Subject: Guide robots for our hospital receptions

Dear colleagues,

We buy for the region's public hospitals and are preparing a tender for a reception guide robot: an armless machine on wheels that greets visitors, answers on a touch screen and leads them to their department. It also does a short check before a consultation. It photographs a seated patient's face and tongue, and reads skin conductance through both hands. We expect to need 3,000 a year. We want a mid-priced machine, and bids are also marked on safety and ease of service.

It waits between chairs, so its base must fit a 460 mm circle and the whole robot must turn on the spot within 600 mm. Desk staff must see over it: 1.45 m at most. Two porters lift it, so 30 kg at most. It drives at 1 m/s, runs 8 hours on a charge, and crosses 5 mm sills and 1:12 ramps. If power fails on a ramp it must not run away. It must find its own way and keep clear of people and stairs.

From 0.6 m away, eyes 1.15 to 1.7 m up should see the main screen within 20° of square. Faces to be photographed are 0.85 to 1.25 m up, half a metre away. Hands rest 650 to 800 mm up, with 50 N. A 40 N push on the main screen must not topple it. Moving gaps follow ISO 13854 for fingers; where a whole hand can lie, the squeeze stays under 50 N. Everything is wiped with disinfectant daily.

Our docks are already installed: two contacts 48 mm apart and 102 mm above the floor, an infrared beacon midway between them, 4 A for 25.2 V lithium packs, and up to 75 N of push.

You build service robots, and you tell us that your mould tools open only in a straight line and that you employ no welders. Please design within that.

---

**Staying upright on a small base**

The hard part is the push. A screen for these eye heights sits about 900 mm up, and 40 N there is 36 N m on a base of at most 460 mm. I make the base round, 410 mm across, so that it turns without sweeping anything. Two driven wheels stand on the middle axle, with one castor ahead and two behind.

Eight hours from a 25.2 V, 15 Ah pack (378 Wh) allow 47 W on average. Computers, screens, lidar and cameras take about 26 W, and driving perhaps 10 W more. The pack is 125 mm wide and belongs low, between the wheels, which are 262 mm apart inside. Two gearmotors about 100 mm long would leave 62 mm, or 112 mm with the base at its full 460. So I buy 140 mm hub motors, rated 3 N m. Starting up a 1:12 ramp at 0.5 m/s² takes 21 N for the slope, 13 N for acceleration and about 5 N for rolling: 39 N, or 1.4 N m a wheel.

If wheels and castors were fixed rigidly, a dip would hang the driven wheels in the air. If each wheel had its own stiff spring, a push would rock the body. Instead, a 16 mm cross shaft joins both wheel arms and the front castor's arm into one rocker, and the body rests on its pivot and on the rear castors. The wheels can drop 7 mm below the line of the castors and rise 10 mm above it. A soft spring over each wheel, 0.9 N/mm × 35 mm, presses it down with about 31 N. I estimate 140 N on the two wheels together. At a friction of 0.6 that is 84 N of pull, enough for the dock's 75 N. Springs squeezed by only 14 mm would leave 110 N on the wheels and 66 N of pull.

Now the push from the front. After reversing, the rear castors touch the floor 116 mm behind the axle. The robot weighs 255 N and its centre of mass lies about 1 mm ahead of the axle, so 255 × 117 / 900 = 33 N would tip it. A 460 mm base would move the castors out by 25 mm and give 40 N, with no margin. So I mould four heels into the skirt's rear rim, 6 mm off the floor, which catch the robot about 200 mm behind the axle. After driving forward it leans almost 8° before the heels land: 255 × 166 / 911 = 46 N. With the castors part way round and the plates flexing, I expect about 44 N. Without ballast the 46 N would be 39 N, so a 2.5 kg steel block stands over the rocker's pivot.

**One tilt for screen and camera**

The robot can turn on the spot, so the head needs no pan joint. The camera, its lamps and a 7 inch screen sit in a ball above the 14 inch screen, leaning 20° further forward. A camera fixed to the body would have to cover some 40° of face heights, and a second tilt would need a second drive. With both on one head, a range of 15° down to 40° up serves everyone. At full tilt the screen's middle is 906 mm high and eyes at 1.7 m are 13° off square. A face at 0.85 m needs 8° down.

At full nod the head's weight asks about 3.0 N m, nearly all of a compact servo's 3.2 N m, and the head would drop when power fails. A torsion spring of 3.5 mm wire, wound 65° at that point, gives 65 × 0.05 = 3.3 N m. The servo then has at most about 1.5 N m to do, and an unpowered head stays or rises.

The neck's top is round about the tilt axis, so its 26 mm gap to the head's back stays the same at any angle. At full nod the head comes within 37 mm of the electrodes, where a hand lies. No gap for a whole hand fits there, so I limit the force. The head's lower edge is 110 mm from the axis, but straight down the lever is only 53 mm at the front of that edge and 43 mm at the back, and a clutch of 4 N m could press a hand with 93 N. So the servo's clutch is set at 2 N m, which makes it 2 / 0.043 = 47 N and still carries the 1.5 N m of work. The head is also not lowered while the electrodes read skin.

**A frame without welds, and covers that draw straight**

Load-bearing covers would have to stay on during service. I use two 4 mm steel plates on four posts, with a bent channel of 2 mm aluminium, 110 × 88 mm, as the column. The 46 N push puts 34 N m on the column's foot: 570 N across 60 mm, shared by two M6 screws. Nuts are clinched in, so nothing is welded.

At 3,000 a year, 23 moulds pay for themselves. Covers are mostly PC-ABS, 2.8 mm thick on base and torso and 2.2 mm on the head; the skirt, grilles and camera ball are ABS. Every piece has to leave its tool in one straight pull. The torso therefore splits front and rear, the neck cover is moulded on a slant, and the head frame's microphone ports are drilled afterwards. Most sheet metal is laser-cut. Only the shell bracket, six to a robot and 18,000 a year, earns a progressive die. Arms and tilt supports are milled 6061.

The hands rest on stainless 316 plates, on sealed seats that stand on a ledge. Ribs under the ledge pass the load to the neck plate. At the dock, four bosses round the contacts take the push: 75 N on 4 × 24 mm² is under 1 MPa.

**Seeing, power and cables**

A lidar looks out through a 22 mm slit all round the front, over 236°. Depth and wide-angle cameras look forward, and seven sensors watch the floor. The stop button cuts the drives and the tilt servo but leaves the computers on. When a motor board loses power, a relay shorts the motor's phases, which brakes the wheel. A release button, fed from the battery, lets staff push a stopped or switched-off robot.

Power runs up one side of the column and data up the other. The head harness crosses the tilt axis in the 14 mm between the two lugs, where it bends least.

**Building and servicing it**

The running gear goes on the chassis first, then boards, ballast, upper deck and column. The base covers are lowered over the column; torso front, neck and head follow, then the rear covers, the battery from below and the skirt. With the skirt off, battery, wheels and castors are within reach. With the torso covers off as well, the base covers slide 95 mm up the column and bare the boards.

**Against the brief**

The wider base called for below before release is not in the model yet: it still has the 410 mm base and the 300 mm track, with rear heels 6 mm off the floor and none in front.

- Base 460 mm: met, 413 over the charging contacts.
- Turning circle 600 mm: met, 522. At full upward tilt the ball hangs 56 mm behind the base, so a dock against a wall needs that room or a lowered head.
- Height 1.45 m: met, 1,275 mm at the worst tilt.
- Mass 30 kg: met on paper, 23.5 kg plus 2.5 kg of ballast. To be weighed.
- Speed 1 m/s: met, 1.2.
- Eight hours: to be tested; about 36 W, before losses in the converters, against 47.
- Ramps: met on torque, 1.4 N m a wheel against 3. Backing over a ramp's foot, the heels rub for a moment: they reach 84 mm past the castors, where the ramp has risen 84 / 12 = 7 mm, and they clear only 6. They must ride higher, and the push has to be worked out again with that.
- Sills of 5 mm: to be tested. The front castor carries an estimated 65 N and needs 65 × 15 / 20 = 49 N from a standstill, against 84 N of grip.
- No running away: to be tested. I expect a creep of about 0.08 m/s. There is no parking brake, so it parks on the level. Whether the buyer allows such a creep after a power failure is still to be asked; if not, the wheels need holding brakes.
- Finding its way, people and stairs: to be tested. The floor sensors protect only slow moves; at speed the map and depth camera must do it.
- Screen and face angles: met, 13° off square against 20°, and 8° down of the 15° there are. Whether the photographs and skin readings are good enough for the check is to be tested.
- Hands: met for height, 700 mm; the 50 N is to be tested.
- Push of 40 N on the screen: missed. I expect about 44 N at its middle, which is to be tested, but only about 40 N at its top edge, up to 998 mm high, which leaves no margin. At the very top of the robot I expect about 32 N, and about 30 N from behind at screen height. So before release the base must grow to 450 mm, 453 over the contacts, with castors and heels 20 mm further out: 40 × 186 / 166 = 45 N at the top edge, for 40 mm less room between the chairs. Shell, skirt, chassis, dock panel and the leads out to the rim have to be laid out anew for that. Against a push from behind the front rim needs heels too, and their clearance at a ramp's foot has to be worked out. A push from the side tips it over a tyre's outer edge, 161 mm out: 255 × 161 / 998 = 41 N at the screen's top edge before anything flexes, so the track must widen as well.
- Finger gap: met at the neck, 26 mm against 25. The shoulder's rim at full nod is about as close and needs gauging. Squeeze: to be tested. With the clutch at 2 N m I expect up to 47 N straight down at full nod, against 50; whether every clutch slips below 50 × 0.043 = 2.15 N m, and whether the screen then stays put under a finger, has to be tried.
- Disinfectant: to be tested on the plastics and on the loudspeakers' cloth, which soaks it up; if that can't be wiped clean, a metal mesh must replace it.
- Docks: met for contacts, beacon and supply; 15 Ah at 4 A takes about four hours. Met on paper for the full 75 N of push, as the wheels grip with 140 × 0.6 = 84 N. It asks 75 × 0.07 / 2 = 2.6 N m of each motor, rated 3; whether the motors can hold that push for a whole charge is to be tested.
- Mid price: not costed; parts, moulds and assembly have to be added up before we bid.
- Straight-opening tools and no welding: met.

One more doubt: the main computer sits inside the metal column, so its radio range toward the front has to be tried on the first unit.

design.py (build123d, millimetres) builds the pieces and their assembly, and ends with product, the parts list, where each made piece names the folder of its shop programs. Its other words: bodies: what moves as one, the first standing still; joins: how the copies of a body hold; joints: a tree, each at 0 in the pose drawn; stops: copies that meet at the end of a range; rolls: how it runs on the floor; springs: their two ends; order: each copy with the way it comes from, and how far; show: about six seconds of the product at work; along: threaded on before the wire is fixed; carries: the load of its use; yearly: how many are made in a year; spec: the ratings, loads, sizes and flows of such a product; drives: what moves each axis; harnesses: wires and cables with their ends, holds and runs, cut to length. Part 1 of 4:

FILE: design.py
"""Hospital guide robot: differential-drive base, fixed torso, tilting touchscreen head with a diagnostic camera module."""

import math
from functools import cache

from build123d import *


SIDES = (-1, 1)
LOW = (Align.CENTER, Align.CENTER, Align.MIN)
HIGH = (Align.CENTER, Align.CENTER, Align.MAX)
CLEAR = {2: 2.4, 3: 3.4, 4: 4.5, 5: 5.5, 6: 6.6, 8: 8.5}  # clearance holes
CLINCH_HOLE = {3: 4.2, 4: 5.4, 6: 8.7}  # self-clinching nuts and standoffs
PITCH = {2: 0.4, 3: 0.5, 4: 0.7, 5: 0.8, 6: 1, 8: 1.25}  # ISO metric coarse


def both(points):
    """Each point with its mirror image across the middle plane."""
    return [(s * x, *rest) for x, *rest in points for s in SIDES]


def tan(degrees):
    return math.tan(math.radians(degrees))


def polar(r, degrees, centre=(0, 0)):
    return (centre[0] + r * math.cos(math.radians(degrees)), centre[1] + r * math.sin(math.radians(degrees)))


# Mouldings
WALL = 2.8  # base and torso
THIN = 2.2  # head, module and trim
SEAM = 0.3
LAP, LAP_PLAY, LAP_LEAD = 3, 0.1, 0.7  # half-lap joints of the covers
TAPE = 0.05  # bond line
DRAFT = 1
EDGE_R = 1.2  # blends along the bib, the shoulder and the module's ring
BOSS_D, BOSS_PILOT = 6, 2.3  # for 2.9 mm thread-forming screws
SMALL_BOSS_D, SMALL_PILOT = 4.6, 1.7  # for 2.2 mm thread-forming screws
WELL_BORE, WELL_WALL, WELL_FLOOR = 9, 1.8, 2.5  # sunk seats of the cover screws
PEG_D = 3

# Base
BASE_R, BASE_FOOT, BASE_TOP = 205, 45, 170
BASE_SIDE = [(BASE_R, BASE_FOOT), (204, 95), (196, 142), (183, BASE_TOP)]  # corners of the side, radius and height
BASE_BLENDS = (260, 100, 6)
DECK_STEP_R = 171
DECK_R = DECK_STEP_R - 1
FLANGE_R = 155  # the shell's inner flange
SKIRT_Z, BUMPER_TOP = 26, 62
SKIRT_SIDE = [(197, SKIRT_Z), (203.5, 42), (205, BUMPER_TOP + 2)]
BUMPER_ENDS = (-80, -96)  # y of the bumper's slanted ends, below and above
SLIT_TOP = 192
PEDESTAL_R, PEDESTAL_FRONT, LIDAR_VIEW = 164, -40, 236
HATCH = [(60, -33), (105, 30), (105, 92), (64, 114), (64, 144)]  # half of the opening round column and power board
LIDAR_Y, LIDAR_D = -82, 64
SHELL_SCREWS = both([(139, -80), (139, 80)])  # driven from below, through the wheel bays
ROOF_SCREWS = both([(135, 30), (82, 118)])
SKIRT_SCREWS = both([(64, -147), (140, -110), (142, 98)])
DOCK_W, DOCK_TOP = 110, 118  # charging panel at the back
DOCK_Y, DOCK_BOSS_X, DOCK_BOSS_Z = 184, 39, (78, 108)  # four bosses round the contacts, so docking only presses them
DOCK_RIB, DOCK_RIB_Y, DOCK_RIB_Z = 1.4, 193, 88
DOCK_BRACKET, DOCK_PORTAL = (100, 28, 51), (44, 28)  # width, foot and height; the opening over the drop sensor
CONTACT_X, CONTACT_Y, CONTACT_Z, CONTACT_D, CONTACT_H, CONTACT_STUD = 24, 199, 102, 16, 5, 11

# Torso: radius and height
TORSO_SIDE = [(175.5, 186), (172.5, SLIT_TOP), (162, 207), (146, 223), (127, 243), (111, 268), (100.5, 300), (96.3, 340), (95.5, 390), (97.3, 460), (100.2, 550), (102.2, 650), (103, 700), (103, 740)]
BELT_Z = 558  # the white shells end here
BIB = [(0, 252), (25, 255), (46, 268), (59.5, 298), (69, 358), (78, 432), (84.5, 500), (87.5, 530), (92, 549), (97.5, 556.5), (100.3, BELT_Z)]  # edge of the black front, x and z
LOWER_GRILLE = [(0, 254), (24, 257), (44.5, 269.5), (57.5, 299), (67, 358), (76, 433)]
PANEL = [(0, 402), (33, 407), (57, 424), (72, 453), (79, 495), (83, 560), (85, 642)]
PANEL_BEVEL = 1.5
PANEL_CHIN = 403  # flat lands beside the bezel, one of which takes the gate
UPPER_GRILLE = [(0, 615), (40, 616), (66, 622), (80, 638), (85.5, 665), (86.5, 699)]
UPPER_GRILLE_TOP = [UPPER_GRILLE[-1], (72, 695.5), (45, 693.5), (0, 693)]
GRILLE_HOLE, GRILLE_PITCH = 4.2, 5.5  # behind the mesh
RECESS = 2
FAN = 100  # the edges of the front pieces point to this y
MESH_RIM, MESH_PLAY, MESH_T = 2.3, 0.2, 0.5  # loudspeaker cloth
EYE_Z, EYE_D, EYE_Y, EYE_SEAT, EYE_LENS = 381, 44, -102, 32, 26  # round wide-angle camera
EYE_SURROUND, EYE_FLARE = 48, 12  # the glossy U round it widens toward the panel
DEPTH_Z, DEPTH_WINDOW, DEPTH_LENSES = 451, (22, 64), (-22, 4, 22)
STATUS_Z, STATUS_WINDOW = 587, (5, 21)
SPEAKER_Z, SPEAKER_PORT, DUCT_WALL = (320, 648), 38, 1.6
BRACKET_Z, BRACKET_X, BRACKET_Y, BRACKET_STEP = (312, 490, 620), 68, 48, 16  # shell screws
BUTTONS, BUTTON_WELLS, BUTTON_HOLE = [(0, 98, 640), (-16, 95, 590), (16, 95, 590)], (34, 22, 22), 16.2  # stop, power and wheel release, at the back
VENT_Z = (400, 510)
SEAM_RIBS, SEAM_RIB, SEAM_LAP = (340, 410, 470, 540), (14, 1.1), 6
BIB_LIPS, LIP_W, LIP_T = [((240, 434), RECESS + THIN), ((440, 545), WALL)], 4, 1.3  # heights and depth of the lips behind the black front
FOOT_HOOK, FOOT_HOOK_R = (250, 1.4), 163  # the torso's foot reaches under the slit roof's rim
TORSO_LAP, CHEST_LAP = (SLIT_TOP + 6, BELT_Z - 4), (BELT_Z + 4, 702)

# Neck: height, half width, y of the widest line, y of the back, fullness of the rear half
NECK_ROWS = [(710, 103, 0, 103, 2), (730, 99.5, 8, 103, 2.3), (750, 92, 19, 103, 2.9), (770, 83.5, 26, 102, 3.9), (790, 78, 27, 99.5, 5.2), (810, 76, 24, 95, 6),
             (830, 76, 19, 89.5, 6), (850, 76, 14, 84, 6), (870, 76, 10, 78.5, 6)]
PIVOT_Y, PIVOT_Z = 58, 833
BARREL_R, NECK_LEAN, NECK_FACE = 28, 17, 60
RIM = [(-112, 698), (-85, 699), (-55, 702.5), (-25, 706.5), (0, 710), (24, 715), (43, 727), (52, 745)]  # the shoulder's sweep, y and z
LEDGE_Z = 692
LEDGE_ROWS = [(LEDGE_Z, 91, 0, 62, 2.7, 93, 2), (728, 92.5, -4, 59, 3.3, 108, 2.5), (764, 93.5, -9, 53, 5, 121, 2.8), (800, 94, -18, 41.5, 5.4, 130, 3),
              (836, 94.5, -30, 26.5, 5.5, 136, 3)]  # as the neck's, with the front's reach and fullness
COVER_PULL = 25  # the neck cover leaves its mould this far ahead of upright
ELECTRODE, ELECTRODE_X, ELECTRODE_Y, ELECTRODE_STUDS = (40, 60, 1.5), 58, -2, (-18, 18)
ELECTRODE_R, SEAT_H, SEAT_RIM, STUD_L = 14, 7, 2.5, 18  # the seats stand higher than the ledge's rim in front

# Head: x across, y behind the glass, z up the screen from its middle
TILT, TILT_DOWN, TILT_UP, OVERRUN = 35, -15, 40, 2
HEAD_W, HEAD_H, HEAD_R, FRAME_T, HEAD_T = 330, 226, 20, 11, 22
FINGER_GAP = 26  # between head and neck at any tilt; ISO 13854 asks for 25
HINGE_Y, HINGE_Z = HEAD_T + FINGER_GAP + BARREL_R, -34
GLASS_T, LCD, PICTURE, LCD_Z = 1.1, (316, 186, 4.4), (309, 174), -2
CONTROLLER_X, CONTROLLER_Z, CONTROLLER = -78, 33, (46, 70, 12.5)  # on the back of the display
FRAME_BOSSES = both([(100, 101), (100, -101)])
HEAD_WELLS = both([(120, 70), (120, -70)])
HEAD_EYES, HEAD_EYE_Z = [(-67, 11), (-45, 5)], 100  # camera and light sensor, x and diameter
HEAD_CAMERA_SCREWS = (-82, -32)
MIC_HOLES, TOP_MIC_HOLES, MIC_D, MIC_Y = (-127, -60, 60, 127), (-76, -38), 2, 6.5
CARRIER_Y, CARRIER_T = 9, 3
LUG_R, LUG_T, LUG_X, LUG_RISE, SHROUD_T = 24, 8, 15, 25, 1
COVE_R, COVE_AT = 6.5, 17  # the knuckle is round to this angle under the lugs' flat underside
SLOT_ENDS = (30, 211)  # both lips of the neck's slot lie 1 mm off the round of the knuckle at every tilt, so nothing closes on a finger
CABLE_WINDOW, SHROUD_BACK = (-96, 0), 79  # the window stays behind both lips

# Module: x across, y back from the ball's centre, z up its face
MODULE_Y, MODULE_Z, MODULE_LEAN = -19, 266, 20
MODULE_R, MODULE_FACE = 127, -62
MODULE_BACK = 72
RING_R, RING_W = 110.5, 4
BROW = [(73, 46), (112, 92)]  # the brow's slanted end, x and z
BROW_H = 7
SMALL_SCREEN, SMALL_PICTURE, SMALL_Z = (160, 112, 5), (150, 84), -11
SMALL_SCREWS = both([(73, SMALL_Z + 49), (73, SMALL_Z - 49)])
MODULE_EYES, MODULE_EYE_Z = [(0, 7), (12, 6)], 38
MODULE_CAMERA_SCREWS = (-16, 24)
MODULE_FRONT_WELLS = both([(68, 16), (68, -38)])
MODULE_BACK_WELLS = both([(92, 45), (92, -45)])
MODULE_PLATE_Y, MODULE_PLATE_T, MODULE_TAIL_W = -12, 4, 80
FILL_Z, FILL_Y, FILL_SCREW_X = 72, -50, 44
STALK_ROWS = [(96, 116, 1, 40), (200, 153, -8, 46)]  # z, width, front and back, in the head's frame
STALK_LIP = (96, 9, 1.6)  # the stalk's foot laps over the top bezel: width, drop and thickness
STALK_SCREWS = both([(30, 126)])

HEAD = Pos(0, PIVOT_Y, PIVOT_Z) * Rot(-TILT, 0, 0) * Pos(0, -HINGE_Y, -HINGE_Z)
MODULE_ON_HEAD = Pos(0, MODULE_Y, MODULE_Z) * Rot(MODULE_LEAN, 0, 0)
MODULE = HEAD * MODULE_ON_HEAD

# Running gear
WHEEL_D, WHEEL_W, TRACK = 140, 38, 300
AXLE_Z = WHEEL_D / 2
CASTORS, CASTOR_D, CASTOR_W, CASTOR_TRAIL, CASTOR_SWING = [(0, -140), (-54, 135), (54, 135)], 50, 48, 19, 103
BASE_T, PLATE_T = 4, 3
CHASSIS_Z, CHASSIS_R = 60, 190
CHASSIS_TOP = CHASSIS_Z + BASE_T
UPPER_Z, UPPER_R = 154, 168
UPPER_TOP = UPPER_Z + BASE_T
DROP_R, DROP_ANGLES = 180, (-42, -20, 20, 42, -137, 180, 137)  # four ahead and three behind: one on each side of every castor, outside its swing
DROPS = [Rot(0, 0, a) * Pos(0, -DROP_R, 0) for a in DROP_ANGLES]

# Against a push on the screen: the skirt has an anti-tip heel on each side of both rear castors, and a counterweight stands over the rocker's pivot
HEEL, HEEL_EDGE, HEEL_REACH, HEEL_Z = (16, 18, 4), 2, BASE_R - 1, 6  # the sole's width, length and corner; it rides just clear of the floor
HEEL_ANGLES = (-36, -8, 8, 36)  # from straight behind
HEELS = [Rot(0, 0, a) * Pos(0, HEEL_REACH - HEEL[1] / 2, 0) for a in HEEL_ANGLES]
LOBE_R, LOBE_REACH, CHASSIS_CORNER = 18, 200, 4  # the chassis reaches out over each heel
WEIGHT, WEIGHT_Y, WEIGHT_ARCH = (176, 25, 75), -86.5, 14  # it arches over the castor arm
WEIGHT_SCREWS, WEIGHT_DOWELS = both([(60, WEIGHT_Y)]), both([(35, WEIGHT_Y)])
WEIGHT_RELIEF = (8, 45)  # the screw holes are wider from below

# Column and neck plate
COLUMN_X, COLUMN_FRONT, COLUMN_BACK, COLUMN_TOP, SHEET_T = 55, -30, 58, 672, 2
NECK_PLATE_TOP, NECK_PLAY = COLUMN_TOP + PLATE_T, 0.3
EAR_ROOT, EAR_X, EAR_HOLE = -34, 52, 17  # two ears of the neck plate carry the ledge
LEDGE_RIBS, LEDGE_RIB = both([(46, -6), (28, -6)]), (1, 28)
EARS = Pos(0, EAR_ROOT, NECK_PLATE_TOP) * Rot(COVER_PULL, 0, 0) * Pos(0, -EAR_HOLE, 0)
CAMERA_Y = -72  # front of the camera bracket
STATUS_Y, STATUS_RISE = -90, 7  # underside of the status board, and its lamps above its middle

FOOT_SCREWS = both([(40, -15), (40, 45)])  # four M6 on 80 x 60
BRACKET_SCREWS_Y, NECK_SCREWS_Y, NECK_SCREWS_Z = (-8, 24), (12, 42), 656
COLUMN_TIES, COLUMN_TIE_Y = (235, 370, 445, 555), 32
WEB_GROMMETS = (EYE_Z, 530)
CAMERA_SPAN, CAMERA_FOOT = (364, 604), 10
SPEAKER_BOX, SPEAKER_EARS = (70, 46, 52), 42
EYE_EARS, DEPTH_EARS, DEPTH_SOCKET_Z = 18, 46, 472

# Tilt joint
SUPPORT_X, SUPPORT_T, SUPPORT_R, SUPPORT_BACK, NAPE_SCREW_Z = 16, 8, 23, 92, 730
SUPPORT_SCREWS_Y, SUPPORT_FOOT, SUPPORT_RAKE = (44, 81), 10, 19
BEARING = (15, 24, 5)  # 6802
BEARING_SEAT, JOURNAL = BEARING[1] - 0.02, BEARING[0] - 0.02  # 24 N7, pressed; 15 f6, sliding
FRICTION_WASHER = (28, BEARING[0] + 0.4, 1.2)  # soft felt, squeezed to 1.0: the two damp the head with 0.2 N m
SUPPORT_LEAD, TONGUE_LEAD = 0.8, 0.5  # lead-in chamfers
HUB_SHOULDER = (17, 1.5)  # it bears on the inner ring, and leaves a gap for a puller behind the flange
DOWEL, DOWEL_FIT, SUPPORT_DOWELS_Y = (3, 8), 0.02, (53, 72)  # ISO 2338: tight in support and lug, sliding in the plates
DOWEL_DEPTH = DOWEL[1] - PLATE_T + 1
DOWEL_HOLE, DOWEL_SLOT = DOWEL[0] + DOWEL_FIT, (DOWEL[0] + 1, DOWEL[0] + 0.05)  # in neck plate and head carrier
HUB_FLANGE, HUB_L, HUB_TONGUE, HUB_SLOT, HUB_SEAT, HUB_BORE = (22, 4), 13, (8, 2), (6.1, 2), 6.5, 8
LUG_GROOVE = (23, HUB_TONGUE[0] + 0.1, HUB_TONGUE[1] + 0.2)
SERVO_TONGUE = (16, 5.96, 1.8)  # on the bought servo's output; the counterbalance keeps every tongue on one flank of its groove
EDGE_THREAD, SHROUD_THREAD = 10.5, 6
STOP_PIN, STOP_PIN_L, STOP_R = 4, 16, 17
SPRING_CAP, SPIGOT_D, SPIGOT_L = (22, 3), 17, 5  # one anchors the counterbalance, four seat the wheel springs
LUG_SCREW_Z, LUG_DOWEL_Z, SHROUD_SCREW_AT = 7, 16, 40
SERVO, SERVO_TOP, SERVO_LEAN, SERVO_HOLES, SERVO_SEAT = (38, 78, 40), 18, 15, both([(12.5, 11), (12.5, -52)]), 37
NECK = Pos(0, PIVOT_Y, PIVOT_Z) * Rot(SERVO_LEAN, 0, 0)
HINGE, ALONG_LUG = HEAD * Pos(0, HINGE_Y, HINGE_Z), Rot(-LUG_RISE, 0, 0)
LUGS = HINGE * ALONG_LUG
TAIL_SCREWS, CARRIER_TIE_Z, MODULE_TIE_Z = both([(30, 62), (30, 84)]), 31, -88

# Counterbalance: 0.05 N m a degree, 3.3 N m at the lowest tilt, where the head's weight asks 3.0. It always lifts a little, which takes up the gears' backlash
BALANCE_D, BALANCE_WIRE, BALANCE_COILS, BALANCE_PITCH, BALANCE_PRELOAD = 27, 3.5, 6, 4, 15  # mean diameter; degrees wound up as drawn
BALANCE_LEG, BALANCE_REACH, BALANCE_TURN = 44, 36, -45
TANG_R, TANG_BEND, TANG_L, TANG_GROOVE = 7, 120, 14, (BALANCE_WIRE + 0.2, 5.5)
COIL_START = HUB_L - HUB_FLANGE[1] + 0.5 + BALANCE_WIRE / 2
COIL_END = COIL_START + BALANCE_COILS * BALANCE_PITCH
ARBOR_D, ARBOR_L = 20, COIL_END - BALANCE_WIRE / 2 + TANG_GROOVE[1]
AT_ARBOR = LUGS * Plane((-LUG_X, 0, 0), x_dir=(0, 1, 0), z_dir=(-1, 0, 0)).location
AT_BALANCE = AT_ARBOR * Pos(0, 0, COIL_START) * Rot(0, 0, BALANCE_TURN)
AT_ANCHOR = AT_ARBOR * Rot(0, 0, BALANCE_TURN) * Pos((BALANCE_D + BALANCE_WIRE + SPIGOT_D) / 2, BALANCE_REACH, HUB_L - HUB_FLANGE[1])

# Wheel suspension: a cross shaft joins both wheel arms and the front castor's arm into one rocker, and the body rests on its pivot and the rear castors.
# A push on the screen takes load off wheels and front castor together, and the whole track holds the robot upright
SHAFT_D, SHAFT_FLATS = 15, 12  # the motors' shafts and the cross shaft's ends
AXLE_SEAT, AXLE_SEAT_R = SHAFT_D + 0.1, 3.2
ARM_X, ARM_W, ARM_Y, ARM_Z, ARM_TOP, ARM_TAIL = 116.5, 25, -82, 44, 94, 11  # the pivot lies low, so braking hardly lifts the wheels
ARM_FORK, ARM_END, ARM_THREAD = 26, 62, 15
ARM_DROOP, ARM_BUMP = 3.85, 5.5  # degrees: the wheels go 7 mm below the castors and 10 mm above
CASTOR_ARM_T, CASTOR_ARM_NOSE, CASTOR_ARM_ROOM = 14, 11, 3
CASTOR_ARM_WAY = ARM_W + 2 * CASTOR_ARM_ROOM
CLAMP_Z, CLAMP_T, CLAMP_SCREW_Y = AXLE_Z - SHAFT_FLATS / 2, 8, 15
CROSS_D, CROSS_L, CROSS_JOURNAL, CROSS_SCREW_X = 16, 2 * ARM_X + ARM_W, (SHAFT_D - 0.05, 46), 6.5
BUSH = (15, 17, 12, 23, 1)  # bore, outside, length, flange, its thickness
HANGER_T, HANGER_W, HANGER_DROP, HANGER_SCREW_Y, END_PLAY = 16, 40, 13, 14, 0.2
HANGER_X = ARM_X - ARM_W / 2 - END_PLAY - BUSH[4]
SPRING_D, SPRING_WIRE, SPRING_COILS, SPRING_FREE = 21, 1.6, 10, 89  # over the axle; each presses its wheel down with 31 N, for grip against the dock's push
SPRING_L = UPPER_Z - ARM_TOP - 2 * SPRING_CAP[1]
BUFFER, BUFFER_Y, STOP_POST_L = (15, 12.6, 10), 47, 37  # rubber buffers under and over each arm's tail
WHEEL_BAY = [(83, -14), (102, -14), (102, -99), (200, -99), (200, 87), (128, 87), (128, 33), (83, 33)]  # room for motor lead, arm and wheel

# Inside the base
POSTS, POST_D, POST_L, POST_THREAD = both([(70, -128), (116, 88)]), 12, UPPER_Z - CHASSIS_TOP, 12
BATTERY, TRAY_T = (125, 138, 68), 2  # it is unplugged from below, and comes out downward on its tray
BATTERY_SOCKET_Y, BATTERY_SOCKET, PLUG_WINDOW, BATTERY_GROMMET = 44, (16, 8.5, 7), (26, 18, 4), (0, 98)  # XT60
BATTERY_BAY = (BATTERY[0] + 2 * TRAY_T + 2.5, BATTERY[1] + 2 * TRAY_T + 2.5)
PAD, PAD_R, PAD_T, PAD_SQUEEZE = (116, 126), 5, 6, 0.3  # the pad presses the battery against the strap
BATTERY_Z = CHASSIS_Z + PAD_T * (1 - PAD_SQUEEZE)
TRAY_SCREWS, TRAY_EAR = both([(74, -52), (74, 52)]), (162, 24)
STRAP_Y, STRAP_X, STRAP_W = -21, 76, 32
DECK_GROMMETS, DECK_TIES = [(-82, 80), (82, 80), (0, 35)], [(22, -38), (22, 66), (14, 128), (-66, 122)]
BATTERY_TIE, DROP_TIES = (-40, 90), both([(43, 140)])
LIDAR_SCREWS, LIDAR_SOCKET_Y = both([(29, 29), (29, -29)]), -26
DROP_EARS, RECEIVER_EARS, DOCK_SCREWS = 15, 13, both([(32, 169)])
MOTOR_TIES = both([(92, 56)])

# Circuit boards: size, mounting holes and place
BOARD_T, BOARD_HOLE, CAMERA_T = 1.6, 3.2, 1.2
MOTOR_BOARD = ((76, 84), both([(34, 38), (34, -38)]))
MOTION_BOARD = ((104, 56), both([(48, 24), (48, -24)]))
POWER_BOARD = ((120, 80), both([(56, 36), (56, -36)]))
NECK_BOARD = ((88, 60), both([(40, 26), (40, -26)]))
ELECTRODE_BOARD = ((72, 36), both([(32, 14), (32, -14)]))
STATUS_BOARD = ((34, 36), both([(13, 0)]))
FILL_BOARD = ((98, 30), both([(FILL_SCREW_X, 0)]))
COMPUTER = ((84, 96), both([(38, 44), (38, -44)]))
SOCKETS = {"JST GH 5": (9.5, 4.3, 4.2), "JST PH 2": (6, 4.5, 6), "JST PH 3": (8, 4.5, 6), "JST XH 2": (7.4, 5.8, 7), "USB-C": (9, 3.3, 7)}
COMPUTER_SOCKETS = {  # plug, x, y and turn, the same on both computers
    "12 V": ("JST XH 2", 22, 42, 0), "display": ("USB-C", -36, 18, 90), "lamp": ("JST PH 3", 36, -18, 90),
    "speaker 1": ("JST PH 2", 22, -42, 0), "speaker 2": ("JST PH 2", 36, 18, 90),
    **{f"USB {k}": ("JST GH 5", *at) for k, at in enumerate([(-22, -42, 0), (0, -42, 0), (-22, 42, 0), (0, 42, 0), (-36, -18, 90)], 1)}}
CHIP_H = 2
SINK, SINK_FINS = (44, 50, 16), 7
MOTOR_BOARDS = [Pos(s * 53, 114, CHASSIS_Z + 20) * Rot(0, 0, -90 * s) for s in SIDES]
MOTION_RISE = 25  # clear of the castor arm
AT_MOTION, AT_POWER = Pos(0, -130, CHASSIS_Z + MOTION_RISE), Pos(0, 101, UPPER_Z + 10)
AT_COMPUTER, AT_NECK, AT_ELECTRODE = [Plane((0, COLUMN_FRONT + 10, z), x_dir=(-1, 0, 0), z_dir=(0, 1, 0)).location for z in (452, 585, 644)]
AT_STATUS = Plane((0, STATUS_Y, STATUS_Z - STATUS_RISE), x_dir=(1, 0, 0), z_dir=(0, -1, 0)).location
ON_MODULE_PLATE = Plane((0, MODULE_PLATE_Y + 10, 0), x_dir=(-1, 0, 0), z_dir=(0, 1, 0)).location
AT_MODULE_COMPUTER = MODULE * ON_MODULE_PLATE
AT_FILL = MODULE * Plane((0, FILL_Y + BOARD_T, FILL_Z), x_dir=(1, 0, 0), z_dir=(0, -1, 0)).location


def mounts(place, board, z=0):
    """The places of a board's mounting holes, z above its underside."""
    return [place * Pos(x, y, z) for x, y in board[1]]


BASE_STANDOFFS, MOTION_STANDOFFS = [p for place in MOTOR_BOARDS for p in mounts(place, MOTOR_BOARD, -20)], mounts(AT_MOTION, MOTION_BOARD, -MOTION_RISE)
COLUMN_STANDOFFS = mounts(AT_COMPUTER, COMPUTER, -10) + mounts(AT_NECK, NECK_BOARD, -10) + mounts(AT_ELECTRODE, ELECTRODE_BOARD, -10)


# ---------------------------------------------------------------- bodies and features that the mouldings share

def front(y):
    """A sketch plane at y with x to the right and z up; it extrudes toward the front."""
    return Plane.XZ.offset(-y)


def across(half):
    """A symmetric curve's points from left to right, given from the middle outward."""
    return [(-x, z) for x, z in half[:0:-1]] + list(half)


def facing(at, way):
    """A place whose z axis points along way."""
    return Plane(at, x_dir=(0, 1, 0) if abs(way[0]) > 0.9 else (1, 0, 0), z_dir=way).location


UP, DOWN, FORE, AFT = (0, 0, 1), (0, 0, -1), (0, -1, 0), (0, 1, 0)


def cone(place, d, length, draft=DRAFT):
    """A drafted pin of diameter d at its place."""
    return place * Solid.make_cone(d / 2, d / 2 + length * tan(draft), length)


def slab(x=(-400, 400), y=(-400, 400), z=(-400, 1400)):
    return Solid.make_box(x[1] - x[0], y[1] - y[0], z[1] - z[0], Plane((x[0], y[0], z[0])))


def tapered(plane, w, h, r, length, draft=DRAFT):
    """A drafted block with round corners, w by h on its plane."""
    grow = abs(length) * tan(draft)
    with BuildPart() as block:
        for rise, more in ((0, 0), (length, grow)):
            with BuildSketch(plane.offset(rise)):
                RectangleRounded(w + 2 * more, h + 2 * more, r + more)
        loft(ruled=True)
    return block.part


def vents(y, z, rows):
    """Two columns of air slots through a rear wall."""
    return [tapered(Plane(facing((s * 15, y, z + 7 * (k - rows // 2)), AFT)), 25, 2.3, 1, 20) for s in SIDES for k in range(rows)]


def add_wells(places, length, within, bore=WELL_BORE, hole=CLEAR[4]):
    """Sunk screw seats: each place is the face that bears on the frame, with z toward the outside."""
    add(Compound([cone(place, bore + 2 * WELL_WALL, length) for place in places]) & within)
    add([cone(place * Pos(0, 0, WELL_FLOOR), bore, length) for place in places], mode=Mode.SUBTRACT)
    add([cone(place * Pos(0, 0, -1), hole, WELL_FLOOR + 2) for place in places], mode=Mode.SUBTRACT)


def add_bosses(places, length, depth, within=None, d=BOSS_D, pilot=BOSS_PILOT):
    """Cored screw bosses: each place is the tip, with z toward the wall."""
    bosses = Compound([cone(place, d, length, 0.6) for place in places])
    add(bosses & within if within else bosses)
    add([cone(place, pilot, depth, -0.55) for place in places], mode=Mode.SUBTRACT)


# ---------------------------------------------------------------- base covers

@cache
def base_body(inset=0):
    """The base's dome; an inset one runs out below."""
    side = [(r - inset * k, z) for (r, z), k in zip(BASE_SIDE, (1, 1, 1.05, 0.65))]
    with BuildPart() as body:
        with BuildSketch(Plane.XZ) as half:
            Polygon((0, BASE_FOOT - 5), (side[0][0] + 0.1, BASE_FOOT - 5), *side[1:3], (side[3][0], BASE_TOP - inset), (0, BASE_TOP - inset), align=None)
            for corner, r in zip(side[1:], BASE_BLENDS):
                fillet(half.vertices().sort_by_distance((*corner, 0))[0], r - inset)
        revolve(axis=Axis.Z)
    return body.part


def below_base_seam(drop=0):
    """All that lies under the joint of shell and skirt, which steps up at the front bumper."""
    with BuildPart() as below:
        with BuildSketch(Plane.YZ) as side:
            with Locations((-drop, -drop)):
                Polygon((-250, 0), (250, 0), (250, BASE_FOOT), (BUMPER_ENDS[0], BASE_FOOT), (BUMPER_ENDS[1], BUMPER_TOP), (-250, BUMPER_TOP), align=None)
            fillet(side.vertices().filter_by_position(Axis.X, -200, 0), 5)
        extrude(amount=250, both=True)
    return below.part


def dock_notch(shrink=0):
    with BuildPart() as notch:
        with BuildSketch(front(230)) as outline:
            with Locations((0, DOCK_TOP - shrink)):
                Trapezoid(DOCK_W + 10 - 2 * shrink, 100, 87, align=(Align.CENTER, Align.MAX))
            fillet(outline.vertices().group_by(Axis.Y)[-1], 10 - shrink)
        extrude(amount=45)
    return notch.part


SHELL_BOSSES = [Pos(x, y, UPPER_TOP) for x, y in SHELL_SCREWS]


def make_base_shell():
    """For service it slides 95 mm up the column, with deck and slit roof."""
    flange = Pos(0, 0, UPPER_TOP)
    with BuildPart() as shell:
        add(base_body())
        add(base_body(WALL) - cone(flange, 2 * (DECK_STEP_R + WALL), 20, 2), mode=Mode.SUBTRACT)
        add(cone(flange * Pos(0, 0, WALL), 2 * DECK_STEP_R, 20, 2), mode=Mode.SUBTRACT)  # the deck lies in this step
        Cylinder(FLANGE_R, BASE_TOP, align=LOW, mode=Mode.SUBTRACT)
        add_bosses(SHELL_BOSSES, 8.5, 7)
        add(below_base_seam(), mode=Mode.SUBTRACT)
        add(dock_notch(), mode=Mode.SUBTRACT)
    return shell.part


CONTACT_SEATS = [facing((s * CONTACT_X, CONTACT_Y - WELL_FLOOR, CONTACT_Z), AFT) for s in SIDES]
DOCK_BOSSES = [facing((s * DOCK_BOSS_X, DOCK_Y, z), AFT) for z in DOCK_BOSS_Z for s in SIDES]


def chassis_rim(grow=0):
    """A disc with a lobe over each heel."""
    with BuildSketch() as rim:
        Circle(CHASSIS_R + grow)
        with Locations(*[polar(LOBE_REACH - LOBE_R, 90 + a) for a in HEEL_ANGLES]):
            Circle(LOBE_R + grow)
        fillet(rim.vertices().filter_by_position(Axis.Y, CHASSIS_R / 2, BASE_R), CHASSIS_CORNER - grow)
    return rim.sketch


def make_dock_panel():
    low, high = DOCK_BOSS_Z
    uprights = [tapered(Plane(facing((s * DOCK_BOSS_X, DOCK_Y, (low + high) / 2), AFT)), DOCK_RIB, high - low, 0.4, 20, 0.6) for s in SIDES]
    brace, sill = [tapered(Plane(facing((0, y, z), AFT)), w, DOCK_RIB, 0.4, 24, 0.6)
                   for y, z, w in ((DOCK_RIB_Y, DOCK_RIB_Z, 2 * DOCK_BOSS_X), (DOCK_Y - 2, CHASSIS_Z + BASE_T / 2, DOCK_BRACKET[0]))]
    sill -= extrude(chassis_rim(SEAM), BASE_TOP)  # a kick low down goes into the chassis's rim
    with BuildPart() as panel:
        add(base_body() & dock_notch(SEAM))
        add([base_body(WALL), below_base_seam()], mode=Mode.SUBTRACT)
        add([rib & base_body(WALL / 2) for rib in (*uprights, brace, sill)])
        add_wells(CONTACT_SEATS, 12, base_body(WALL / 2), CONTACT_D + 0.5)
        add_bosses(DOCK_BOSSES[:2], 20, 13.5, base_body(WALL / 2))
        add_bosses(DOCK_BOSSES[2:], 20, 11.5, base_body(WALL / 2))
        add(cone(facing((0, DOCK_Y, CONTACT_Z), AFT), 9, 30), mode=Mode.SUBTRACT)  # the dock receiver looks out here
    return panel.part


@cache
def skirt_body(inset=0):
    side = [(r - inset * k, z + inset * up) for (r, z), k, up in zip(SKIRT_SIDE, (0.7, 1, 1), (1, 0.2, 1))]
    with BuildPart() as body:
        with BuildSketch(Plane.XZ) as half:
            Polygon((0, side[0][1]), *side, (0, side[2][1]), align=None)
            for corner, r in zip(side, (7, 40)):
                fillet(half.vertices().sort_by_distance((*corner, 0))[0], r - inset)
        revolve(axis=Axis.Z)
    return body.part


SKIRT_WELLS = [facing((x, y, CHASSIS_Z), DOWN) for x, y in SKIRT_SCREWS]


def heels(top, inset=0):
    """The four anti-tip heels from their soles up; inset ones are their hollows."""
    sole = HEEL_Z + inset
    with BuildPart() as heel:
        add(tapered(Plane.XY.offset(sole), HEEL[0] - 2 * inset, HEEL[1] - 2 * inset, HEEL[2] - inset, top - sole))
        fillet(heel.edges().group_by(Axis.Z)[0], HEEL_EDGE / 2 if inset else HEEL_EDGE)
    return [place * heel.part for place in HEELS]


def heel_props():
    """Inside the skirt each heel's walls go on up, and bear under a lobe of the chassis."""
    top, drop = facing((0, 0, CHASSIS_Z), DOWN), CHASSIS_Z - SKIRT_Z
    within = skirt_body(WALL / 2) & cone(top, 2 * LOBE_REACH, drop, 4)
    return [place * tapered(Plane(top), *HEEL, drop) & within for place in HEELS]


def make_skirt():
    with BuildPart() as skirt:
        add(skirt_body() & below_base_seam(SEAM))
        add(heels(BASE_FOOT - SEAM))
        add(skirt_body(WALL), mode=Mode.SUBTRACT)
        add(heel_props())
        add(heels(CHASSIS_TOP, WALL), mode=Mode.SUBTRACT)
        with BuildSketch(Plane.XY.offset(SKIRT_Z - 1)):
            with Locations(*CASTORS):
                Circle(CASTOR_SWING / 2)
            with Locations(*both([(TRACK / 2, 0)])):
                RectangleRounded(WHEEL_W + 6, WHEEL_D - 10, 6)
            with Locations(*DROPS):
                RectangleRounded(22, 16, 5)
        extrude(amount=WALL + 2, mode=Mode.SUBTRACT)
        add_wells(SKIRT_WELLS, CHASSIS_Z - SKIRT_Z, skirt_body(WALL / 2))
    return skirt.part


def hatch():
    with BuildSketch() as opening:
        Polygon(*HATCH, *[(-x, y) for x, y in HATCH[::-1]], align=None)
        fillet(opening.vertices(), 6)
    return opening.sketch


def make_deck():
    with BuildPart() as deck:
        with BuildSketch(Plane.XY.offset(BASE_TOP)):
            Circle(DECK_R)
            add(hatch(), mode=Mode.SUBTRACT)
            with Locations((0, LIDAR_Y)):
                Circle(LIDAR_D / 2 + 1, mode=Mode.SUBTRACT)
        extrude(amount=-WALL)
        foot, under = UPPER_TOP + WALL, BASE_TOP - WALL
        with BuildSketch(Plane.XZ):  # the rim stands on the shell's flange
            Polygon((DECK_R - 2.4, foot), (DECK_R - 1, foot), (DECK_R - 0.8, under), (DECK_R - 2.6, under), align=None)
        revolve(axis=Axis.Z)
        add([cone(Pos(x, y, UPPER_TOP), 8.5, under - UPPER_TOP) for x, y in ROOF_SCREWS])
        add([cone(Pos(x, y, UPPER_TOP), CLEAR[4], 20) for x, y in ROOF_SCREWS], mode=Mode.SUBTRACT)
    return deck.part


def pedestal(inset=0):
    """The wedge behind the lidar through which column and cables cross the slit."""
    with BuildPart() as wedge:
        for z in (BASE_TOP + inset, SLIT_TOP + 1 + 2 * inset):
            less = inset - (z - BASE_TOP) * tan(2)
            corner = (PEDESTAL_FRONT - LIDAR_Y) * tan(180 - LIDAR_VIEW / 2) - less * tan(LIDAR_VIEW / 4 - 45)
            far = polar(250, LIDAR_VIEW / 2 - 90, (corner, PEDESTAL_FRONT + less))
            with BuildSketch(Plane.XY.offset(z)) as plan:
                Polygon((-corner, PEDESTAL_FRONT + less), (corner, PEDESTAL_FRONT + less), far, (0, 400), (-far[0], far[1]), align=None)
                with Locations(Rot(0, 0, -90)):
                    Circle(PEDESTAL_R - less, mode=Mode.INTERSECT)
                fillet(plan.vertices(), 12 - less)
        loft(ruled=True)
    return wedge.part


def foot_hook(play=0):
    """It thins toward its tip, for draft."""
    tip, root, top = FOOT_HOOK_R - 3 * play, FOOT_HOOK_R + 8, SLIT_TOP + FOOT_HOOK[1] + play
    with BuildPart() as hook:
        with BuildSketch(Plane.XZ):
            Polygon((tip, SLIT_TOP + 0.2 - 4 * play), (root, SLIT_TOP - play), (root, top), (tip, top - 0.2), align=None)
        revolve(axis=Axis.Z)
        add(slab(x=(-FOOT_HOOK[0] / 2 - 5 * play, FOOT_HOOK[0] / 2 + 5 * play), y=(-300, 0)), mode=Mode.INTERSECT)
    return hook.part


def make_slit_roof():
    with BuildPart() as roof:
        with BuildSketch(Plane.XY.offset(SLIT_TOP)):
            Circle(PEDESTAL_R + 3)
            with Locations((0, LIDAR_Y)):
                Circle(LIDAR_D / 2 + 1, mode=Mode.SUBTRACT)
        extrude(amount=WALL)
        add(foot_hook(LAP_PLAY), mode=Mode.SUBTRACT)
        add(pedestal())
        add(pedestal(WALL), mode=Mode.SUBTRACT)
        with BuildSketch(Plane.XY.offset(BASE_TOP)):
            add(hatch())
            with Locations(*ROOF_SCREWS):
                Circle(CLEAR[4] / 2)
        extrude(amount=WALL, mode=Mode.SUBTRACT)
    return roof.part


# ---------------------------------------------------------------- torso

TORSO_CURVE = Edge.make_spline([Vector(r, z) for r, z in TORSO_SIDE])


@cache
def torso_r(z):
    return TORSO_CURVE.find_intersection_points(Axis((0, z, 0), (1, 0, 0)))[0].X


def skin_y(x, z, inset=0):
    """How far the torso's skin lies from its middle plane."""
    return math.sqrt(max((torso_r(z) - inset) ** 2 - x * x, 0))


@cache
def torso_body(inset=0):
    steps = [(k / 40) ** 1.5 for k in range(41)]
    points = [TORSO_CURVE @ u + (TORSO_CURVE % u).rotate(Axis.Z, 90) * inset for u in steps]
    with BuildPart() as body:
        with BuildSketch(Plane.XZ):
            with BuildLine():
                Spline(*points)
                Polyline(points[-1], (0, points[-1].Y), (0, points[0].Y), points[0])
            make_face()
        revolve(axis=Axis.Z)
    return body.part


def through_skin(curves, apex=FAN, inside=25, outside=14):
    """A cutter through the torso's front, along curves given as x and z on the skin; with an apex it fans out sideways from that y, so edges stand nearly square."""
    depths = [skin_y(x, min(z, LEDGE_Z)) for curve in curves for x, z in curve]

    def at(x, z, y):
        depth = skin_y(x, min(z, LEDGE_Z))
        return (x * (apex + y) / (apex + depth) if apex else x, z)

    with BuildPart() as cutter:
        for y in (min(depths) - inside, max(depths) + outside):
            with BuildSketch(front(-y)):
                with BuildLine():
                    for curve, following in zip(curves, curves[1:] + curves[:1]):
                        if len(curve) > 1:
                            Spline(*[at(x, z, y) for x, z in curve])
                        if curve[-1] != following[0]:
                            Line(at(*curve[-1], y), at(*following[0], y))
                make_face()
        loft(ruled=True)
    return cutter.part


def nudged(half, by):
    """A U-shaped edge moved outward."""
    points = [Vector(p) for p in across(half)]
    ways = [(points[min(k + 1, len(points) - 1)] - points[max(k - 1, 0)]).normalized() for k in range(len(points))]
    return [(p.X + by * w.Y, p.Y - by * w.X) for p, w in zip(points, ways)]


@cache
def bib(grow=0):
    edge = nudged(BIB, grow)
    return through_skin([edge, [(140, edge[-1][1] + 1)], [(140, 760)], [(-140, 760)], [(-140, edge[0][1] + 1)]])


@cache
def lower_field(grow=0, apex=FAN):
    """The lower grille's field, under the glossy panel's chin."""
    edge = nudged(LOWER_GRILLE, grow)
    top = LOWER_GRILLE[-1][1] + grow
    chin = through_skin([nudged(PANEL[:5], 2 - grow)], apex=-2500, inside=30, outside=20)
    return through_skin([[(edge[0][0], top), *edge[1:-1], (edge[-1][0], top)]], apex) - chin


def section(z, half, widest, back, fullness, reach, nose=2):
    """A closed outline at height z, fuller behind its widest line than in front; flat sides get draft."""
    points = []
    for k in range(48):
        c, s = polar(1, 7.5 * k - 90)
        n, depth = (fullness, back - widest) if s > 0 else (nose, reach)
        r = (abs(c) ** n + abs(s) ** n) ** (-1 / n)
        points.append(Vector(half * r * c * (1 - (fullness - 2) * r * s / 250), widest + depth * r * s, z))
    return Wire([Edge.make_spline(points, periodic=True, parameters=list(range(49)))])


@cache
def chest_body(inset=0):
    """The round chest, running up into the flat neck."""
    rows = [(z, torso_r(z), 0, torso_r(z), 2) for z in range(550, NECK_ROWS[0][0], 20)] + NECK_ROWS
    wires = []
    for k, (z, half, widest, back, fullness) in enumerate(rows):
        below, above = rows[max(k - 1, 0)], rows[min(k + 1, len(rows) - 1)]
        sideways = inset * math.hypot(1, (above[1] - below[1]) / (above[0] - below[0]))
        wires.append(section(z, half - sideways, widest, back - inset, fullness, back - widest - inset))
    return Solid.make_loft(wires)

@cache
def under_rim(inset=0):
    """All that lies under and behind the sweep of shoulder, neck and hinge barrel."""
    pivot, r = (PIVOT_Y, PIVOT_Z), BARREL_R - inset
    up = Vector(polar(1, 90 + NECK_LEAN))
    foot = Vector(polar(BARREL_R, 180 + NECK_LEAN, pivot)) - up * NECK_FACE
    sweep = Edge.make_spline([*map(Vector, RIM), foot], tangents=[Vector(1, 0), up])
    points = [sweep @ (k / 24) + (sweep % (k / 24)).rotate(Axis.Z, -90) * inset for k in range(25)]
    with BuildPart() as under:
        with BuildSketch(Plane.YZ):
            with BuildLine():
                Spline(*points, tangents=[(1, 0), up])
                Line(points[-1], polar(r, 180 + NECK_LEAN, pivot))
                ThreePointArc(*[polar(r, a, pivot) for a in (180 + NECK_LEAN, 120, 38)])
                nape = polar(80, -52, polar(r, 38, pivot))
                Polyline(polar(r, 38, pivot), nape, (nape[0], 200 - inset), (-200, 200 - inset), (-200, points[0].Y), points[0])
            make_face()
        extrude(amount=150 + inset, both=True)
    return under.part


def upright_slot(z, size, more=0, y=-90, length=20):
    return tapered(Plane(facing((0, y, z), FORE)), size[0] + 2 * more, size[1] + 2 * more, size[0] / 2 + more - 0.2, length)


def bezel_seat(grow=0):
    return cone(facing((0, -85, EYE_Z), FORE), EYE_D + 2 * (SEAM + grow), 20)


def eye_surround(grow=0):
    r = EYE_SURROUND / 2 + grow
    root = polar(r, -EYE_FLARE, (0, EYE_Z))
    tip = polar(EYE_SURROUND, 90 - EYE_FLARE, root)
    with BuildPart() as surround:
        with BuildSketch(front(-85)):
            with BuildLine():
                ThreePointArc((-root[0], root[1]), (0, EYE_Z - r), root)
                Polyline(root, tip, (-tip[0], tip[1]), (-root[0], root[1]))
            make_face()
        extrude(amount=20)
    return surround.part


def seam_lap(heights, play=0):
    """The inner half of the wall behind the side seams: a tongue on the front cover, a rebate in the rear one."""
    return torso_body(WALL / 2 + LAP_PLAY - play) & slab(y=(-SEAM, LAP + 3 * play), z=(heights[0] - 3 * play, heights[1] + 3 * play))


TORSO_BOSSES = [facing((s * BRACKET_X, -BRACKET_Y, BRACKET_Z[0] - BRACKET_STEP), FORE) for s in SIDES]
CHEST_BOSSES = [facing((s * BRACKET_X, -BRACKET_Y, z + BRACKET_STEP), FORE) for z in BRACKET_Z[1:] for s in SIDES]
TORSO_WELLS = [facing((s * BRACKET_X, BRACKET_Y, z), AFT) for z in BRACKET_Z[:2] for s in SIDES]
CHEST_WELLS = [facing(p, AFT) for p in both([(BRACKET_X, BRACKET_Y, BRACKET_Z[2]), (SUPPORT_X + SUPPORT_T / 2, SUPPORT_BACK, NAPE_SCREW_Z)])]
BUTTON_SEATS = [(facing(at, AFT) * Pos(0, 0, -WELL_FLOOR), bore) for at, bore in zip(BUTTONS, BUTTON_WELLS)]
DUCTS = [facing((0, COLUMN_FRONT - SPEAKER_BOX[2] - 0.5, z), FORE) for z in SPEAKER_Z]  # from the loudspeakers to the grilles
PANEL_PEGS, GRILLE_PEGS = both([(35, 530)]), both([(45, 660)])


def make_torso_front():
    lips = [torso_body(depth + TAPE + LIP_T) for _, depth in BIB_LIPS]
    with BuildPart() as shell:
        add(torso_body() & slab(y=(-300, -SEAM / 2), z=(SLIT_TOP, 600)))
        add(seam_lap(TORSO_LAP))
        add(torso_body(WALL) - foot_hook() - [(bib(LIP_T) & slab(y=(-300, 0), z=heights)) - under for (heights, _), under in zip(BIB_LIPS, lips)], mode=Mode.SUBTRACT)
        add(bib() - [torso_body(depth + TAPE) & slab(z=(low - 1, high + 1)) for (low, high), depth in BIB_LIPS], mode=Mode.SUBTRACT)
        add(bib(-LIP_W), mode=Mode.SUBTRACT)
        fillet([e for e in shell.faces().sort_by(SortBy.AREA)[-1].edges() if all(v.Z > BELT_Z - 1 for v in e.vertices())], EDGE_R)
        add_bosses(TORSO_BOSSES, 40, 21, torso_body(WALL / 2))
    return shell.part


def make_torso_rear():
    with BuildPart() as shell:
        add(torso_body() & slab(y=(SEAM / 2, 300), z=(SLIT_TOP, BELT_Z)))
        add([torso_body(WALL), seam_lap(TORSO_LAP, LAP_PLAY)], mode=Mode.SUBTRACT)
        add_wells(TORSO_WELLS, 45, torso_body(WALL / 2))
        ribs = [tapered(Plane(facing((s * (torso_r(z) - WALL), -SEAM_LAP, z), AFT)), *SEAM_RIB, 0.4, 42, 0.6) for z in SEAM_RIBS for s in SIDES]
        add((Compound(ribs) & torso_body(WALL - SEAM)) - (slab(y=(-20, LAP + 1)) - torso_body(WALL + LAP_PLAY)))  # they keep the front shell's tongue in the rebate
        for z in VENT_Z:  # air comes in below the computer and leaves above it
            add(vents(85, z, 5), mode=Mode.SUBTRACT)
    return shell.part


def make_chest_front():
    with BuildPart() as shell:
        add(torso_body() & slab(y=(-300, -SEAM / 2), z=(240, 730)))
        add(seam_lap(CHEST_LAP))
        add(torso_body(WALL) - (lower_field(4) - torso_body(RECESS + THIN)), mode=Mode.SUBTRACT)
        add(bib(-SEAM), mode=Mode.INTERSECT)
        add(under_rim(THIN + 0.1), mode=Mode.INTERSECT)
        add(lower_field() - eye_surround() + bezel_seat() - torso_body(RECESS), mode=Mode.SUBTRACT)
        add(Compound([cone(place, SPEAKER_PORT + 2 * DUCT_WALL, 25, 0.6) for place in DUCTS]) & torso_body(RECESS + 0.5))
        add([cone(place, SPEAKER_PORT, 30, 0.6) for place in DUCTS], mode=Mode.SUBTRACT)
        holes = [(0, EYE_Z, EYE_SEAT), *[(x, z, PEG_D + 0.2) for x, z in PANEL_PEGS + GRILLE_PEGS]]
        add([cone(facing((x, -85, z), FORE), d, 25, 0.6) for x, z, d in holes], mode=Mode.SUBTRACT)
        add([upright_slot(DEPTH_Z, DEPTH_WINDOW, 0.5), upright_slot(STATUS_Z, STATUS_WINDOW, TAPE)], mode=Mode.SUBTRACT)
        add_bosses(CHEST_BOSSES[:2], 40, 19, torso_body(WALL / 2))
        add_bosses(CHEST_BOSSES[2:], 40, 23, torso_body(WALL / 2))
    return shell.part


def add_pegs(points):
    for x, z in points:
        add(cone(facing((x, 4 - skin_y(x, z), z), FORE), PEG_D - 0.2, 10) & torso_body(-THIN / 2))


def sound_holes(z):
    """A grille's holes in front of a loudspeaker, as x and z."""
    grid = [((i + j % 2 / 2) * GRILLE_PITCH, j * GRILLE_PITCH * tan(60) / 2) for i in range(-3, 4) for j in range(-3, 4)]
    return [(x, z + up) for x, up in grid if math.hypot(x, up) < SPEAKER_PORT / 2 - 1]


def perforate(z):
    add([cone(facing((x, -90, up), FORE), GRILLE_HOLE, 18, 0.6) for x, up in sound_holes(z)], mode=Mode.SUBTRACT)


def make_front_panel():
    with BuildPart() as panel:
        add(torso_body(-THIN) & through_skin([across(PANEL), nudged(UPPER_GRILLE, 2 * SEAM)[-3:1:-1]]))
        add([torso_body(-TAPE), slab(z=(0, PANEL_CHIN))], mode=Mode.SUBTRACT)
        add([upright_slot(DEPTH_Z, DEPTH_WINDOW, SEAM), upright_slot(STATUS_Z, STATUS_WINDOW, SEAM)], mode=Mode.SUBTRACT)
        add(bezel_seat(), mode=Mode.SUBTRACT)
        face = panel.faces().filter_by(lambda f: f.area > 5000).sort_by_distance((0, -BASE_R, STATUS_Z))[0]
        chamfer(face.edges().sort_by(SortBy.LENGTH)[-2:], PANEL_BEVEL)
        add_pegs(PANEL_PEGS)
    return panel.part


def upper_field(inset=0, apex=FAN):
    low, top = nudged(UPPER_GRILLE, -inset), [(x, z - inset) for x, z in across(UPPER_GRILLE_TOP[::-1])[::-1]]
    low[0], low[-1] = top[-1], top[0] = (low[0][0], top[0][1]), (low[-1][0], top[0][1])
    return through_skin([low, top], apex)


def upper_rebate(rim=MESH_RIM, depth=MESH_T):
    """The mesh lies flush in its grille, whose rim guards the cut edge."""
    return upper_field(rim, None) - torso_body(depth - THIN)


def lower_rebate(rim=MESH_RIM, depth=MESH_T):
    return lower_field(-SEAM - rim, None) - eye_surround(SEAM + rim) - torso_body(depth)


def make_upper_grille():
    with BuildPart() as grille:
        add(torso_body(-THIN) & upper_field())
        add([torso_body(-TAPE), upper_rebate()], mode=Mode.SUBTRACT)
        add_pegs(GRILLE_PEGS)
        perforate(SPEAKER_Z[1])
    return grille.part


def make_lower_grille():
    with BuildPart() as grille:
        add(torso_body() & lower_field(-SEAM))
        add([torso_body(RECESS - TAPE), lower_rebate()], mode=Mode.SUBTRACT)
        add(eye_surround(SEAM), mode=Mode.SUBTRACT)
        perforate(SPEAKER_Z[0])
    return grille.part


def make_upper_mesh():
    with BuildPart() as mesh:
        add(upper_rebate(MESH_RIM + MESH_PLAY))
        add(torso_body(-THIN), mode=Mode.INTERSECT)
    return mesh.part


def make_lower_mesh():
    with BuildPart() as mesh:
        add(lower_rebate(MESH_RIM + MESH_PLAY))
        add(torso_body(), mode=Mode.INTERSECT)
    return mesh.part


def make_sensor_bezel():
    """Its face lies at z = 0 and its spigot points up."""
    rim, seat, lens = EYE_D / 2, EYE_SEAT / 2, EYE_LENS / 2 + 0.4
    with BuildPart() as bezel:
        with BuildSketch(Plane.XZ) as half:
            Polygon((lens, 3), (lens + 3.5, 0), (rim - 1, 0), (rim, 8), (rim - 2, 8), (rim - 2.8, 2.4), (seat + 1.4, 2.4), (seat + 0.1, 4), (seat - 0.05, 12), (lens + 0.4, 12), align=None)
            fillet(half.vertices().group_by(Axis.Y)[0], 1.8)
        revolve(axis=Axis.Z)
    return bezel.part


def make_light_guide():
    tip = torso_r(STATUS_Z) + THIN
    with BuildPart() as guide:
        add(upright_slot(STATUS_Z, STATUS_WINDOW, 2, WALL + THIN + 2.2 - tip, 2))  # flange behind the chest
        add(tapered(Plane(facing((0, WALL + THIN + 0.2 - tip, STATUS_Z), FORE)), *STATUS_WINDOW, STATUS_WINDOW[0] / 2 - 0.05, WALL + THIN + 0.2, -0.6))
        add(tapered(Plane(facing((0, WALL + THIN + 2.2 - tip, STATUS_Z), FORE)), 2, STATUS_WINDOW[1] - 3, 0.9, 4.5, -1), mode=Mode.SUBTRACT)
    return guide.part


def lug_slot():
    """The gap in the hinge barrel that the head's knuckle fills."""
    pivot = (PIVOT_Y, PIVOT_Z)
    with BuildPart() as slot:
        with BuildSketch(Plane.YZ):
            Polygon(pivot, *[polar(200, a, pivot) for a in (SLOT_ENDS[0], sum(SLOT_ENDS) / 2, SLOT_ENDS[1])], align=None)
        extrude(amount=LUG_X + 1.5, both=True)
    return slot.part


def make_chest_rear():
    ahead = slab(z=(600, 1000)) - slab(y=(PIVOT_Y + SEAM, 400), z=(PIVOT_Z - 20, 1000))
    with BuildPart() as shell:
        add(chest_body() & slab(y=(SEAM / 2, 300), z=(BELT_Z + SEAM, 1000)))
        add(under_rim(), mode=Mode.INTERSECT)
        add(ahead - under_rim(THIN + 0.1), mode=Mode.SUBTRACT)  # the neck cover lies on this edge
        add(chest_body(WALL) & under_rim(THIN), mode=Mode.SUBTRACT)
        add([lug_slot(), seam_lap(CHEST_LAP, LAP_PLAY)], mode=Mode.SUBTRACT)
        add_wells(CHEST_WELLS, 45, chest_body(WALL / 2))
        for seat, bore in BUTTON_SEATS:
            add_wells([seat], 12, chest_body(WALL / 2), bore, BUTTON_HOLE)
    return shell.part


@cache
def ledge_tray(grow=0):
    return Solid.make_loft([section(z - grow, half + grow, widest, back + grow * 1.15, fullness, reach + grow * 0.6, nose) for z, half, widest, back, fullness, reach, nose in LEDGE_ROWS])


LEDGE_BOSSES = [EARS * Pos(s * EAR_X, 0, 0) for s in SIDES]
STUDS = both([(ELECTRODE_X, ELECTRODE_Y + y) for y in ELECTRODE_STUDS])


def make_neck_cover():
    with BuildPart() as cover:
        add(chest_body() & under_rim())
        fillet(cover.edges().filter_by_position(Axis.Z, LEDGE_Z, 1000), EDGE_R)
        add(under_rim(THIN) - ledge_tray(THIN), mode=Mode.SUBTRACT)
        add(ledge_tray(), mode=Mode.SUBTRACT)
        add(slab(y=(PIVOT_Y, 300), z=(PIVOT_Z - 20, 1000)), mode=Mode.SUBTRACT)
        add(lug_slot(), mode=Mode.SUBTRACT)
        fillet([e for e in cover.faces().sort_by_distance((0, NECK_FACE / 2, PIVOT_Z - NECK_FACE))[0].edges() if e.length > 50 and not e.is_closed], 2 * EDGE_R)
        add_bosses(LEDGE_BOSSES, 30, 21, slab(z=(0, LEDGE_Z - 1)))
        for x, y in LEDGE_RIBS:  # they stand on the neck plate and bear a visitor's hands
            foot = Plane(Pos(x, y, NECK_PLATE_TOP) * Rot(COVER_PULL, 0, 0)).offset(-8)
            add(tapered(foot, *LEDGE_RIB, 0.3, 34, 0.6) & slab(z=(NECK_PLATE_TOP, LEDGE_Z - 1)))
        with Locations(*[(x, y, LEDGE_Z - 1) for x, y in STUDS]):
            Cylinder(2.1, 8, rotation=(COVER_PULL, 0, 0), mode=Mode.SUBTRACT)
    return cover.part


# ---------------------------------------------------------------- head and module covers

HEAD_CAMERA_BOSSES = [facing((x, 8, HEAD_EYE_Z), FORE) for x in HEAD_CAMERA_SCREWS]
CARRIER_BOSSES = [facing((x, CARRIER_Y, z), FORE) for x, z in FRAME_BOSSES]
HEAD_BACK_WELLS = [facing((x, CARRIER_Y + CARRIER_T, z), AFT) for x, z in HEAD_WELLS]


def head_frame_moulding():
    seat = GLASS_T + TAPE
    with BuildPart() as frame:
        add(tapered(front(FRAME_T), HEAD_W, HEAD_H, HEAD_R, FRAME_T, -DRAFT))
        add(tapered(front(FRAME_T), HEAD_W - 2 * THIN, HEAD_H - 2 * THIN, HEAD_R - THIN, FRAME_T - seat - THIN, -DRAFT), mode=Mode.SUBTRACT)
        with BuildSketch(front(seat)):  # the glass lies flush in this rebate
            RectangleRounded(HEAD_W - 4, HEAD_H - 4, HEAD_R - 2)
        extrude(amount=seat, mode=Mode.SUBTRACT)
        with BuildSketch(front(FRAME_T)):
            with Locations((0, LCD_Z)):
                RectangleRounded(LCD[0] + 1, LCD[1] + 1, 1)
            for x, d in HEAD_EYES:
                with Locations((x, HEAD_EYE_Z)):
                    Circle(d / 2 + 0.2)
        extrude(amount=FRAME_T, mode=Mode.SUBTRACT)
        add_bosses(CARRIER_BOSSES, 6, 7)
        add_bosses(HEAD_CAMERA_BOSSES, 5, 5.6, d=SMALL_BOSS_D, pilot=SMALL_PILOT)
    return frame.part


MIC_PORTS = [((x, MIC_Y, -HEAD_H / 2), UP) for x in MIC_HOLES] + [((x, MIC_Y, HEAD_H / 2), DOWN) for x in TOP_MIC_HOLES]


def make_head_frame():
    with BuildPart() as frame:
        add(head_frame_moulding())
        with Locations(*[facing(*port) for port in MIC_PORTS]):
            Cylinder(MIC_D / 2, 4, align=LOW, mode=Mode.SUBTRACT)
    return frame.part


@cache
def head_back_body(inset=0):
    with BuildPart() as body:
        with BuildSketch(front(FRAME_T + 0.1 - abs(inset))):
            RectangleRounded(HEAD_W - 2 * inset, HEAD_H - 2 * inset, HEAD_R - inset)
        extrude(amount=FRAME_T + 0.1 - abs(inset) - HEAD_T + inset)
        fillet(body.faces().sort_by(Axis.Y)[-1].edges(), 9 - inset)
    return body.part


def head_notch():
    """The module's bracket and cable leave the head here."""
    return tapered(Plane(facing((0, HEAD_T + 1, HEAD_H / 2), FORE)), MODULE_TAIL_W + 1, 24, 2, 14, 2)


def make_head_back():
    with BuildPart() as back:
        add(head_back_body())
        add(head_back_body(THIN), mode=Mode.SUBTRACT)
        with BuildSketch(front(HEAD_T)):
            with Locations((0, HINGE_Z + (HINGE_Y - HEAD_T + THIN / 2) * tan(LUG_RISE))):
                RectangleRounded(2 * LUG_X + 2, 2 * LUG_R + 13, 1)
        extrude(amount=THIN, mode=Mode.SUBTRACT)
        add(head_notch(), mode=Mode.SUBTRACT)
        add_wells(HEAD_BACK_WELLS, 12, head_back_body(THIN / 2), 7, CLEAR[3])
    return back.part


@cache
def module_body(inset=0):
    """The front of the ball, cut flat for the screen."""
    with BuildPart() as body:
        with BuildSketch():
            Circle(MODULE_R - inset)
            with Locations((0, MODULE_FACE + inset)):
                Rectangle(200, -MODULE_FACE - inset, align=(Align.MIN, Align.MIN), mode=Mode.INTERSECT)
        revolve(axis=Axis.Y)
    return body.part
